Hello,

We run touring science exhibits. In one of them visitors steer a small carriage and pick up plastic balls. We need a soft pneumatic finger gripper for it. We maintain the stations ourselves, and worn grippers come out of our own budget. We expect to buy 200 a year.

The balls are hollow, 49 mm in diameter, and weigh up to 30 g with their inserts. They get dusty, so count on a friction of only 0.3. The carriage comes down from above and lifts at no more than 1 m/s². Each ball sits in a ring that stands 10 mm above the tray, and the gripper mustn't touch that ring. Opened fully, it must stay inside a 120 mm circle. It should close in 1 s.

The carriage has one push-in fitting to ISO 14743 for 6 x 4 mm tube. This fitting is also the only support. Please leave at least 60 mm between it and the gripper's body, so that people can watch the grip. Gripper and tube together may weigh 20 g. The station supplies anything from 0.6 bar of vacuum to 0.9 bar of pressure, relieved at 1 bar. When the power fails the valve vents, and the ball may drop.

Children will touch it, so whatever surrounds the ball must be soft. Our attendants must be able to change a gripper without tools. We would like 50,000 grips from each one.

We are aiming at 60 euros apiece, with any tooling spread over five years.

Regards,
Exhibit operations

The designer's answer:

**What the ball and the station ask**

A 30 g ball lifted at 1 m/s² needs 0.030 × (9.8 + 1) = 0.32 N, at a friction of 0.3. The other load cases are 1 bar at the relief valve, and vacuum. The ring limits how far the fingers reach down, and the 120 mm circle how far they reach out.

**Getting a curl out of one air line**

1. **Each finger is a row of hollow chambers on a smooth base.** Air swells the thin walls that face each other, the chambers push apart, and the finger curls toward its base. The alternative is a smooth half-round tube wound with thread. It needs winding by hand on every finger, which works against the 60 euros.

2. **The fingers are moulded in their gripping shape.** Moulded flat, they would open by venting alone, but part of the 0.9 bar would go into bending them before they touched the ball. Moulded curled, they spend none of it on reaching the ball. The price is that vacuum must open them, and the station has vacuum.

3. **The underside follows the ball.** The palm is flat to 9 mm from the tube's axis. Each finger then turns 45° on a 12 mm radius, runs 1.2 mm straight and wraps the ball on a 24 mm radius, 111° in all. The fingertip presses 7.8 mm below the ball's centre, so it carries partly by shape.

**How many fingers, and how long**

4. **Pressing force.** A room's end face is about 73 mm², with its centre 3.0 mm above the middle of the base. At 0.09 MPa that gives at most 20 N·mm. Much of it goes into stretching the walls and closing the slots, so I count on 4.5 N·mm at the root, an estimate to be tested. The fingertip force has a lever of 27.3 mm about the root, and friction gives back 0.3 × 21.5 mm. Each tip then presses with 4.5 / (27.3 − 6.5) = 0.216 N. Three tips lift 3 × 0.216 × (sin 19° + 0.3 cos 19°) = 0.39 N.

5. **Three fingers.** Two would lift 0.26 N, which is too little. Four don't fit round this hub: the fingers' bases start 6.2 mm from the axis and are 8.8 mm in half width, so neighbours at 90° would overlap.

6. **Seven chambers at a 6.4 mm pitch.** With six, the tip presses only 1.7 mm below the ball's centre, and the same root torque lifts 0.24 N. With eight, the tips hang about 6 mm above the tray and hit the ring, and the open gripper spans 124 mm, measured along the middle of the base. Seven leave 11.9 mm above the tray and span 111 mm.

**Walls that swell and walls that don't**

7. **Chamber shape.** Each chamber is an arch across the finger and a lens along it. Within the main curl the slots are 0.7 mm wide at their narrowest and about 1.8 mm at the feet, so the walls touch soon after they begin to swell. The walls facing the slots are 1 mm and the arch is 1.7 mm, so the slot walls give first. At the relief pressure the arch bears 0.1 × 7 / 1.7 = 0.41 MPa. Small terraces ring the crests.

8. **Silicone for the body.** It is soft to the touch and stretches far. The top is 50 Shore A. A printed thermoplastic elastomer is usually stiffer and would swell less at 0.9 bar.

**Closing 21 rooms that no core could leave**

9. **A top open underneath, and one sole.** Silicone printed in one piece would need no bond, but every piece takes the same long machine time. At 200 a year for five years, the price aim favours a mould. A closed room can't come off a core, so the top is pressed open and a sole shuts it.

10. **The seam lies on the underside.** The sole is 1 mm sheet of 60 Shore A, set in a rebate 1 mm deep, inside a 0.8 mm skirt with 0.1 mm of play. No adhesive lies in a slot, where the rubber moves most. Over each 6.4 mm pitch the sole carries about 5 N on 50 mm² of bond, or 0.1 MPa, against 4 MPa for the adhesive. Beside each room, though, the bond is only 0.9 mm wide.

**Air in, weight out, through one tube**

11. **The socket.** The bought 6 x 4 polyurethane tube goes 9 mm into an upright socket and stops on a shoulder with a 4 mm opening. The bore is 6.3 mm, to leave room for adhesive. Its last 2 mm are 5.2 mm, which centres and seals the tube and keeps adhesive out of the air's way. About 110 mm² of bond carries less than 4 N of air and weight.

12. **The air's way.** A well below the tube feeds three passages, 2.4 mm wide, that run along the sole to the last rooms. Necks with 1 mm walls carry them across the slots. The rooms hold about 6 cm³. Filling them in 1 s sends 2 cm³ through each passage of about 5 mm², at only 0.4 m/s, so these bores are ample. There are no cables, motors or sensors.

**Making**

- **Chambered top:** silicone pressed between a core, a cavity and six cheeks. The core carries a fin for each room. Two cheeks for each finger part along its crest and carry the slot blades; the slots widen toward the sides, so the blades draw out. In the main curl a room is 5.1 mm long inside and 3.1 mm at its mouth, so the soft fingers are peeled off the fins.
- **Sole:** laser-cut flat from sheet. It takes its two radii when laid over the bonding form, so it needs no mould.
- **Air tube:** bought, cut square to 100 mm.

**Assembly and service**

1. Trim and post-cure the top. Wash the sole's cut edge.
2. Lay the sole over the form. Roll silicone adhesive onto the rebate's floor, clear of rooms and passages. Set the top on the sole palm first, and smooth each finger down to its tip. Let it cure on the form.
3. Prime the tube's end, coat it and push it down to the shoulder.
4. After curing, inflate to 0.3 bar under water and look for bubbles. Then check that all fingers open under vacuum.
5. In service, push the tube into the carriage's fitting. A leaking gripper is replaced whole, since the bond can't be reopened.

**Check against the brief**

- **30 g at a friction of 0.3, lifted at 1 m/s²:** to be tested; 0.39 N estimated against 0.32 N.
- **Clear of the 10 mm ring:** met in the grip, with 11.9 mm, and while opening, since the tips rise. Not shown for fingers that close on nothing, where I estimate little more than 10 mm at the lowest. The path of the swollen tips has to be worked out before release, and then tested; if it dips under 10 mm, the fingers' points beyond the last chamber must be shortened.
- **120 mm circle:** met, 111 mm with the fingers stretched flat.
- **Close in 1 s:** to be tested; from fully open, 75° at an expected 90°/s takes 0.83 s.
- **20 g with tube:** met by estimate, 16 g.
- **60 mm below the fitting:** met; 91 mm of tube stands above the socket, and a push-in fitting takes under 20 mm of it.
- **6 x 4 tube, one air line and only support:** met; the tube's bond bears under 4 N on 110 mm², or 0.04 MPa.
- **Opening within 0.6 bar of vacuum:** to be tested; I expect the tips to clear the ball at about 0.1 bar.
- **1 bar at the relief valve:** to be tested; the arch bears 0.41 MPa and the sole's bond 0.1 MPa.
- **Soft round the ball:** met; all of it is silicone.
- **Change without tools:** met, at the push-in fitting.
- **50,000 grips:** to be tested. The bond's life is unknown, and the 0.9 mm strips beside the rooms are where I expect the first leak.
- **60 euros:** not shown, as it is not costed. The moulded top, the flat-cut sole and the plain bought tube serve it, but the mould spread over 1,000 pieces, the material and the bonding work have to be priced before release.

Two more weak spots stay open. The walls may balloon at about 2.2 bar, an estimate still to be tested, so the station's relief valve must stay in place. And without friction, on a wet ball, the grip falls to 3 × 4.5 / 27.3 × sin 19° = 0.16 N, or about 15 g lifted at 1 m/s². I still have to ask you whether balls can get wet; if so, the fingers need twice the torque for 30 g.

design.py (build123d, millimetres) builds the pieces and their assembly, and ends with product, the parts list, where each made piece names the folder of its shop programs. Its other words: bodies: what moves as one, the first standing still; joins: how the copies of a body hold; joints: a tree, each at 0 in the pose drawn; after: joints that move first; loose: taken away before the rest moves; loops: pins that close a linkage; order: each copy with the way it comes from, and how far; show: about six seconds of the product at work; stands: false if it is held, hung or bolted down; mounted: what a wall, door or bench holds; prop: only held or worked on; limbs: a latch, tab or flap that bends as part of its piece; yearly: how many are made in a year; spec: the ratings, loads, sizes and flows of such a product; drives: what moves each axis; tools: tool points with their payload.

FILE: design.py
"""Three-finger soft pneumatic gripper, closed round a ball.

Each finger is a row of seven hollow, lens-shaped chambers on a smooth sole. Air swells the thin walls beside the slots and the
fingers curl; vacuum draws the walls in and they stretch out. There is no motor, bearing, board or screw.
"""
import functools
import math

from build123d import *



# Fingers. Along a finger x points to the tip, and z = 0 is the underside.
finger_names = ("front", "right", "left")
first_heading = -90
chambers = 7
first_chamber = 9  # from the tube's axis to the middle of the first chamber, where the flat palm ends
pitch = 6.4  # along the underside, which is 6.6 in the middle of the base
root_r, root_bend = 12, 45  # the underside leaves the palm in this arc,
knuckle_length = 1.2  # runs straight,
curl_r = 24  # and wraps the ball up to the last chamber
base_width, base_t = 17.6, 1.6
heel_x, heel_r = 6.2, 1  # where the base begins at the hub, and its corners
cone_x, tip_length, nose_r = 2.3, 6.9, 2  # the base's pointed end, from the middle of the last chamber
cone_length = 4.4  # the tip is a blunt half cone on that chamber's face

# Chamber: a pillow that is a half-round arch across the finger, and a lens along it. The slots are 0.7 wide in the middle and 2 at the feet.
arch_r, arch_z = 8.7, 0.75
crest_z = 9.2
bellies = (2.9, 3.9, 3.75, 3.55, 3.55, 3.55, 3.55, 2.9)  # half a lens at its thickest: toward the hub, beside each slot, and under the tip's cone
belly_z = 5.8
belly_rise, belly_fall = 3.75, 6  # half axes of the ellipses on which it thins toward the crest and toward the base
rim = 2.4  # half its thickness at the arch
foot_fullness, crest_fullness = 7, 3  # of its level sections: 2 is an ellipse, 7 nearly a rectangle
layer, terraces = 0.4, 17  # they ring each crest and run down both sides of its arch
terrace_angle = 11  # a riser is steeper than the arch by this, and a tread flatter
foot_z = 1.2  # where a chamber begins, inside the base
face_wall, arch_wall = 1, 1.7
room_rise = 2.2  # rounds the room's roof

# Air passage, in a neck that bridges each slot
passage_width, passage_top = 2.4, 3.4
neck_wall = 1

# Sole: it lies in a rebate, so that its seam is on the underside
sole_t = 1
skirt = 0.8  # the top's wall round the rebate
bond_gap = 0.1  # round the sole's edge
sole_corner_r = 0.5

# Hub and socket; z = 0 is the underside of the palm
arm_width = 15
arm_height = 7.8
arm_length = 7  # an arm ends inside the first chamber's wall
valley_r = 2.5
socket_blend_r = 2
socket_d = 10
socket_waist_z = 12
rim_d = 10.4
rim_r = 0.3
socket_top = 17.8
bore_d, bore_depth = 6.3, 9  # the 6 x 4 tube is primed and bonded in
bore_lead_in = 0.4
grip_d, grip_length, grip_lead_in = 5.2, 2, 1  # the bore's end centres and seals the tube, and keeps the adhesive out of the air's way

# Bought: 6 x 4 pneumatic tube, whose free end fits an ISO 14743 push-in fitting; and the workpiece
tube_d, tube_bore = 6, 4
tube_length = 100
ball_d = 49
ball_wall = 1
palm_z = 48.9  # the ball dents the soft palm by 0.1, and the fingertips by 0.3
ball_drop = 20  # the ball's distance below the palm once it is let go

headings = [first_heading + k * 360 / len(finger_names) for k in range(len(finger_names))]
last_chamber = first_chamber + (chambers - 1) * pitch
root_length = root_r * math.radians(root_bend)
curl_length = last_chamber - first_chamber - root_length - knuckle_length
stretches = ((first_chamber, 0), (root_length, root_r), (knuckle_length, 0), (curl_length, curl_r))  # length and radius, 0 if straight
shoulder_z = socket_top - bore_depth
tube_z = palm_z + shoulder_z
upright = (Align.CENTER, Align.CENTER, Align.MIN)
turns = [Rot(0, 0, heading) for heading in headings]

# The three fingers' roots stand square to one another, like the faces of a cube that hangs by its corner. The top and the sole
# have their own axes along the edges of that cube, so that each finger lies beyond one plane.
cube_edges = [Plane(turn * Rot(0, math.degrees(math.atan(math.sqrt(0.5))), 0)).x_dir for turn in turns]
hang = Plane((0, 0, 0), x_dir=cube_edges[1], z_dir=cube_edges[2]).location


def station(distance):
    """The place on a finger's underside, this far along it from the tube's axis."""
    place = Location()
    for length, radius in stretches:
        run = max(min(distance, length), 0)
        place *= Pos(0, 0, -radius) * Rot(0, math.degrees(run / radius), 0) * Pos(0, 0, radius) if radius else Pos(run, 0, 0)
        distance -= run
    return place * Pos(distance, 0, 0)


seats = [station(first_chamber + k * pitch) for k in range(chambers)]


def curled(section, start=0):
    """A section across the finger, carried along its underside from this stretch to the last chamber."""
    distance = sum(length for length, radius in stretches[:start])
    with BuildPart() as body:
        for length, radius in stretches[start:]:
            place = station(distance)
            face = place * (Plane.YZ * section)
            if radius:
                revolve(face, Axis((0, 0, -radius), (0, 1, 0)).located(place), math.degrees(length / radius))
            else:
                extrude(face, length, dir=Plane(place).x_dir)
            distance += length
    return body.part


def heel_plan(inset):
    """A finger's base from its heel to the first chamber's middle, this far inside its outline."""
    with BuildSketch() as plan:
        with Locations((first_chamber, 0)):
            Rectangle(first_chamber - heel_x - inset, base_width - 2 * inset, align=(Align.MAX, Align.CENTER))
        fillet(plan.vertices().group_by(Axis.X)[0], max(heel_r - inset, sole_corner_r))
    return plan.sketch


def palm_plan(inset):
    """The palm with its three heels."""
    with BuildSketch() as plan:
        with Locations(*turns):
            Rectangle(first_chamber, arm_width - 2 * inset, align=(Align.MIN, Align.CENTER))
        fillet(plan.vertices().sort_by_distance((0, 0, 0))[:len(turns)], valley_r + inset)
        with Locations(*turns):
            add(heel_plan(inset))
    return plan.sketch


def tip_plan(inset):
    """The pointed end of a finger's base, from the last chamber's middle."""
    half, slope = base_width / 2 - inset, (tip_length - cone_x) / (base_width / 2)
    point = tip_length - inset * math.hypot(1, slope)
    with BuildSketch() as plan:
        Polygon((0, -half), (point - slope * half, -half), (point, 0), (point - slope * half, half), (0, half), align=None)
        fillet(plan.vertices().filter_by(lambda corner: corner.X > 0.1), nose_r - inset)
    return plan.sketch


def strip(inset, thickness):
    """A finger's base from the first chamber's middle to the tip."""
    with BuildSketch() as section:
        Rectangle(base_width - 2 * inset, thickness, align=(Align.CENTER, Align.MIN))
    with BuildPart() as body:
        add(curled(section.sketch, start=1))
        extrude(seats[-1] * tip_plan(inset), thickness, dir=Plane(seats[-1]).z_dir)
    return body.part


@functools.cache
def star(inset):
    """The sole's shape, this far inside the top's outline."""
    with BuildPart() as body:
        extrude(palm_plan(inset), sole_t, dir=(0, 0, 1))
        with Locations(*turns):
            add(strip(inset, sole_t))
    return body.part


def breadth(z, radius):
    """Half a chamber's width at this height."""
    return math.sqrt(radius ** 2 - (z - arch_z) ** 2)


def lens(belly, y, z, width, wall):
    """How far a chamber's face stands from its middle; with a wall, the face of its room."""
    z = max(z, base_t)
    if z > belly_z:
        middle = (belly - wall) * math.sqrt(1 - ((z - belly_z) / (room_rise if wall else belly_rise)) ** 2)
    else:
        middle = belly * math.sqrt(1 - ((belly_z - z) / belly_fall) ** 2) - wall
    swell = (belly - rim) * math.sin(math.pi * (z - base_t) / (crest_z - base_t))
    return middle - swell * (y / width) ** 2


def cone(y, z):
    """How far the tip stands out from the last chamber's face."""
    return cone_length * (1 - (math.hypot(y, max(z - arch_z, nose_r / 2)) - nose_r / 2) / (arch_r - nose_r / 2))


def level(k, z, width, wall=0.0):
    """The outline of chamber k at this height; with a wall, the outline of its room."""
    power, count, points = foot_fullness + (crest_fullness - foot_fullness) * z / crest_z, 32, []
    for i in range(count):
        along, across = math.sin(2 * math.pi * i / count), -math.cos(2 * math.pi * i / count)
        reach = (abs(along) ** power + abs(across) ** power) ** (-1 / power)
        y, face = reach * across * width, k + (along > 0)
        length = lens(bellies[face], y, z, width, wall) + (cone(y, z) if face == chambers and not wall else 0)
        points.append(Vector(reach * along * length, y, z))
    return Face(Wire([Edge.make_spline(points, periodic=True, parameters=list(range(count + 1)))]))


def pillow(k):
    """The outside of chamber k, terrace by terrace from its crest to the base."""
    rows, lean = [], math.tan(math.radians(terrace_angle))
    for z in (crest_z - i * layer for i in range(terraces)):
        width = breadth(z, arch_r)
        run = breadth(z - layer, arch_r) - width
        rows += [(z, width), (z - (layer + lean * run) / 2, width + (run - lean * layer) / 2)]
    rows += [(z, breadth(z, arch_r)) for z in (crest_z - terraces * layer, foot_z)]
    with BuildPart() as body:
        loft([level(k, z, width) for z, width in rows], ruled=True)
    return body.part


def room(k):
    """The air space in chamber k."""
    radius, count = arch_r - arch_wall, 8
    low, high = math.asin((sole_t / 2 - arch_z) / radius), math.asin((crest_z - arch_wall - arch_z) / radius)
    heights = [arch_z + radius * math.sin(low + (high - low) * i / count) for i in range(count + 1)]
    with BuildPart() as body:
        loft([level(k, z, breadth(z, radius), face_wall) for z in heights])
    return body.part


def duct(width, floor, top):
    """A round-topped section for the neck or its passage."""
    with BuildSketch() as section:
        with BuildLine():
            side = Polyline((width / 2, top - width / 2), (width / 2, floor), (-width / 2, floor), (-width / 2, top - width / 2))
            ThreePointArc(side @ 1, (0, top), side @ 0)
        make_face()
    return section.sketch


@functools.cache
def finger_skin():
    """A finger before it is hollowed: its base with the rebate, the neck and the seven chambers."""
    with BuildPart() as body:
        extrude(heel_plan(0), base_t, dir=(0, 0, 1))
        add(strip(0, base_t))
        add(curled(duct(passage_width + 2 * neck_wall, foot_z, passage_top + neck_wall), start=1))
        add(turns[0].inverse() * star(skirt), mode=Mode.SUBTRACT)
        add([seat * pillow(k) for k, seat in enumerate(seats)])
    return body.part


@functools.cache
def passage():
    """The air's way along the sole, from the tube's axis to the last room."""
    return curled(duct(passage_width, sole_t / 2, passage_top))


@functools.cache
def finger_air():
    with BuildPart() as body:
        add(passage())
        add([seat * room(k) for k, seat in enumerate(seats)])
    return body.part


def finger():
    with BuildPart() as body:
        add(finger_skin())
        add(finger_air(), mode=Mode.SUBTRACT)
    return body.part


def socket_bore():
    """The socket's bore, the shoulder that stops the tube, and the well below it that shares the air among the fingers."""
    with BuildPart() as body:
        with BuildSketch(Plane.XZ):
            Polygon((0, 0), (tube_bore / 2, 0), (tube_bore / 2, shoulder_z), (grip_d / 2, shoulder_z),
                    (grip_d / 2, shoulder_z + grip_length), (bore_d / 2, shoulder_z + grip_length + grip_lead_in),
                    (bore_d / 2, socket_top - bore_lead_in), (bore_d / 2 + bore_lead_in, socket_top), (0, socket_top), align=None)
        revolve(axis=Axis.Z)
    return body.part


@functools.cache
def hub_skin():
    """Three half-round arms, blended into one another and into the socket."""
    def off_axis(point):
        return math.hypot(point.X, point.Y)

    def in_valley(edge):
        return socket_d / 2 < off_axis(edge @ 0.5) < first_chamber and (edge @ 0.5).Z > 0

    def round_socket(edge):
        return all(abs(off_axis(edge @ t) - socket_d / 2) < 0.02 and (edge @ t).Z < arch_r for t in (0, 0.5, 1))

    with BuildPart() as body:
        for turn in turns:
            with BuildSketch(Plane(turn * Plane.YZ.location)):
                with Locations((0, arm_height - arm_width / 2)):
                    Circle(arm_width / 2)
            extrude(amount=first_chamber)
        split(bisect_by=Plane.XY.offset(-base_t))
        Cylinder(socket_d / 2, socket_waist_z, align=upright, rotation=(0, 0, headings[1]))
        fillet(body.edges().filter_by(GeomType.ELLIPSE).filter_by(in_valley), valley_r)
        fillet(body.edges().filter_by(round_socket), socket_blend_r)
        with Locations((0, 0, socket_waist_z)):
            Cone(socket_d / 2, rim_d / 2, socket_top - socket_waist_z, align=upright, rotation=(0, 0, headings[1]))
        fillet(body.edges().sort_by(Axis.Z)[-1], rim_r)
        split(bisect_by=Plane.XY)
        with Locations(*turns):
            with Locations((arm_length, 0, 0)):
                Box(first_chamber, base_width, crest_z, align=(Align.MIN, Align.CENTER, Align.MIN), mode=Mode.SUBTRACT)
    return body.part


def make_chambered_top():
    """The hub, the socket and all 21 chambers, open underneath."""
    with BuildPart() as body:
        add(hub_skin())
        for hollow in (star(skirt), socket_bore(), *(turn * passage() for turn in turns)):
            add(hollow, mode=Mode.SUBTRACT)
        with Locations(*turns):
            add(finger())
    with BuildPart() as piece:
        add(hang.inverse() * body.part)
    return piece.part


def make_sole():
    """One smooth star of sheet, which shuts the chambers and keeps the underside from stretching."""
    with BuildPart() as piece:
        add(hang.inverse() * star(skirt + bond_gap))
    return piece.part


def make_air_tube():
    with BuildPart() as body:
        Cylinder(tube_d / 2, tube_length, align=upright)
        Hole(tube_bore / 2)
    return body.part


def make_ball():
    with BuildPart() as body:
        Sphere(ball_d / 2)
        Sphere(ball_d / 2 - ball_wall, mode=Mode.SUBTRACT)
    return body.part


palm = Pos(0, 0, palm_z)

if __name__ == "__main__":
    assembly = Compound(children=[
        palm * hang * make_chambered_top(),  # Chambered top-1
        palm * hang * make_sole(),  # Sole-1
        Pos(0, 0, tube_z) * make_air_tube(),  # Air tube-1
        Pos(0, 0, ball_d / 2) * make_ball(),  # Ball-1
    ])


def listed(vector):
    return [round(value, 4) for value in vector]


root_x = 11.2  # along the underside, just before the first slot
root = station(root_x) * Pos(0, 0, base_t / 2)
root_offset = cube_edges[0].dot((turns[0] * root).position)
pad = seats[-1] * Pos(cone_x, 0, 0)  # where a fingertip presses on the work
flat_swing, shut_swing = -75, 25  # of the line from root to tip: stretched out, and curled until the three tips meet
open_swing = -50  # wide enough to be lowered over the ball


def beyond_root(edge):
    """The box round one finger, in the axes of the top and the sole."""
    way = [round(value) for value in (hang.inverse() * Pos(edge)).position]
    return [[root_offset if along else -ball_d / 2 for along in way], [ball_d if along else ball_d / 2 for along in way]]


fingers = [f"{name} finger" for name in finger_names]
soles = [f"{name} sole" for name in finger_names]
opened = {name: open_swing for name in fingers}
gripping = {name: 0 for name in fingers}

# Supply: one air line, from -60 kPa to open up to 90 kPa to grip, relieved at 100, into 6 cm3 of rooms. It runs from the carrier's
# regulator, ejector, 5/3 valve and throttle through the tube to the hub's well, and through the necks to each tip. That valve is
# the stop: in its middle it vents, and the fingers go slack. There are no electrics and no cables.
work_bar, most_bar = 0.9, 1
rated_torque, peak_torque = 0.0045, 0.005  # N m of a finger that the work holds back, at work and at the relief
finger_speed = 90  # degrees a second: a finger shuts in under a second
finger_load = 0.01  # kg: an estimate of 30 g on the three, borne only while they grip; with the finger's weight it asks 0.0016 N m
silicone = {"material": "silicone", "finish": "#d2d0cc plastic", "flexible": True}  # the 1 mm walls swell, and the 1 mm sole bends

product = {
    "name": "Three-finger soft pneumatic gripper",
    "yearly": 200,
    "pieces": {
        "Chambered top": {"folder": "chambered_top", **silicone},  # 50 Shore A
        "Sole": {"folder": "sole", **silicone},  # 60 Shore A
        "Air tube": {"bought": "polyurethane air tube 6 x 4, 10 bar", "material": "TPU", "finish": "black plastic", "grams": 1.9},
        "Ball": {"bought": "hollow plastic ball 49", "material": "PP", "finish": "#1f4fd6 plastic", "grams": 6.5, "prop": True},
    },
    "bodies": {"hub": ["Chambered top-1", "Sole-1", "Air tube-1"], "ball": ["Ball-1"]},
    "joins": [
        # RTV silicone adhesive of 4 MPa or more, on the rebate's floor and round its edge: one bond shuts all the rooms
        ["Sole-1", "Chambered top-1", "glue"],
        # The same adhesive. The tube is primed for it: 110 mm2 of bond bear 4 N of air and load
        ["Air tube-1", "Chambered top-1", "glue"],
    ],
    # The fingers open with the ball in place; only their further bend needs it gone
    "limbs": [{"name": name, "of": copy, "box": beyond_root(edge), "at": listed((palm * turn * root).position), "axis": listed(Plane(turn).y_dir),
               "range": [flat_swing, shut_swing], "after": {"ball": ball_d}}
              for copy, names in (("Chambered top-1", fingers), ("Sole-1", soles)) for name, turn, edge in zip(names, turns, cube_edges)],
    "loops": [{"between": [sole, name], "at": listed((palm * turn * pad).position), "axis": listed(Plane(turn).y_dir)}
              for sole, name, turn in zip(soles, fingers, turns)],
    "joints": [
        {"name": "ball", "type": "slide", "on": "hub", "moves": "ball", "at": [0, 0, ball_d / 2], "axis": [0, 0, -1],
         "range": [0, ball_d], "loose": True, "after": {name: open_swing for name in fingers + soles}},
    ],
    # A finger's own chambers drive it. The three share one pressure, and none can be moved alone
    "drives": [{"joint": name, "by": ["Chambered top-1", name], "rated": rated_torque, "peak": peak_torque, "speed": finger_speed} for name in fingers],
    "tools": [{"on": "Chambered top-1", "at": listed((palm * turn * pad).position), "payload_kg": finger_load} for turn in turns],
    "order": [
        {"put": ["Chambered top-1"]},
        {"put": ["Sole-1"], "from": [0, 0, -1], "travel": ball_d},
        {"put": ["Air tube-1"], "from": [0, 0, 1], "travel": 2 * bore_depth},
        # The ball is no part of the gripper: once the bonds have cured, the opened gripper is lowered onto it and inflated
        {"put": ["Ball-1"], "from": [0, 0, -1], "travel": ball_d},
    ],
    "show": [
        {"move": opened, "seconds": 1.4},
        {"move": {"ball": ball_drop}, "seconds": 0.9},
        {"move": {"ball": 0}, "seconds": 1.1},
        {"move": gripping, "seconds": 1.8},
        {"move": gripping, "seconds": 0.8},
    ],
    "stands": False,
    "mounted": ["Air tube-1"],
    "spec": {
        "grams": 16,
        "loads": [{"in": "Chambered top-1", "bar": most_bar}],  # a room is 14 by 5: its arch bears 0.4 MPa, and no wall stretches past 1.3 times
        "flows": [{"of": "air", "bar": work_bar, "in": [0, 0, tube_z + tube_length - 1],
                   "out": listed((palm * turn * seats[-1] * Pos(0, 0, belly_z)).position), "bore": 2} for turn in turns],
    },
}
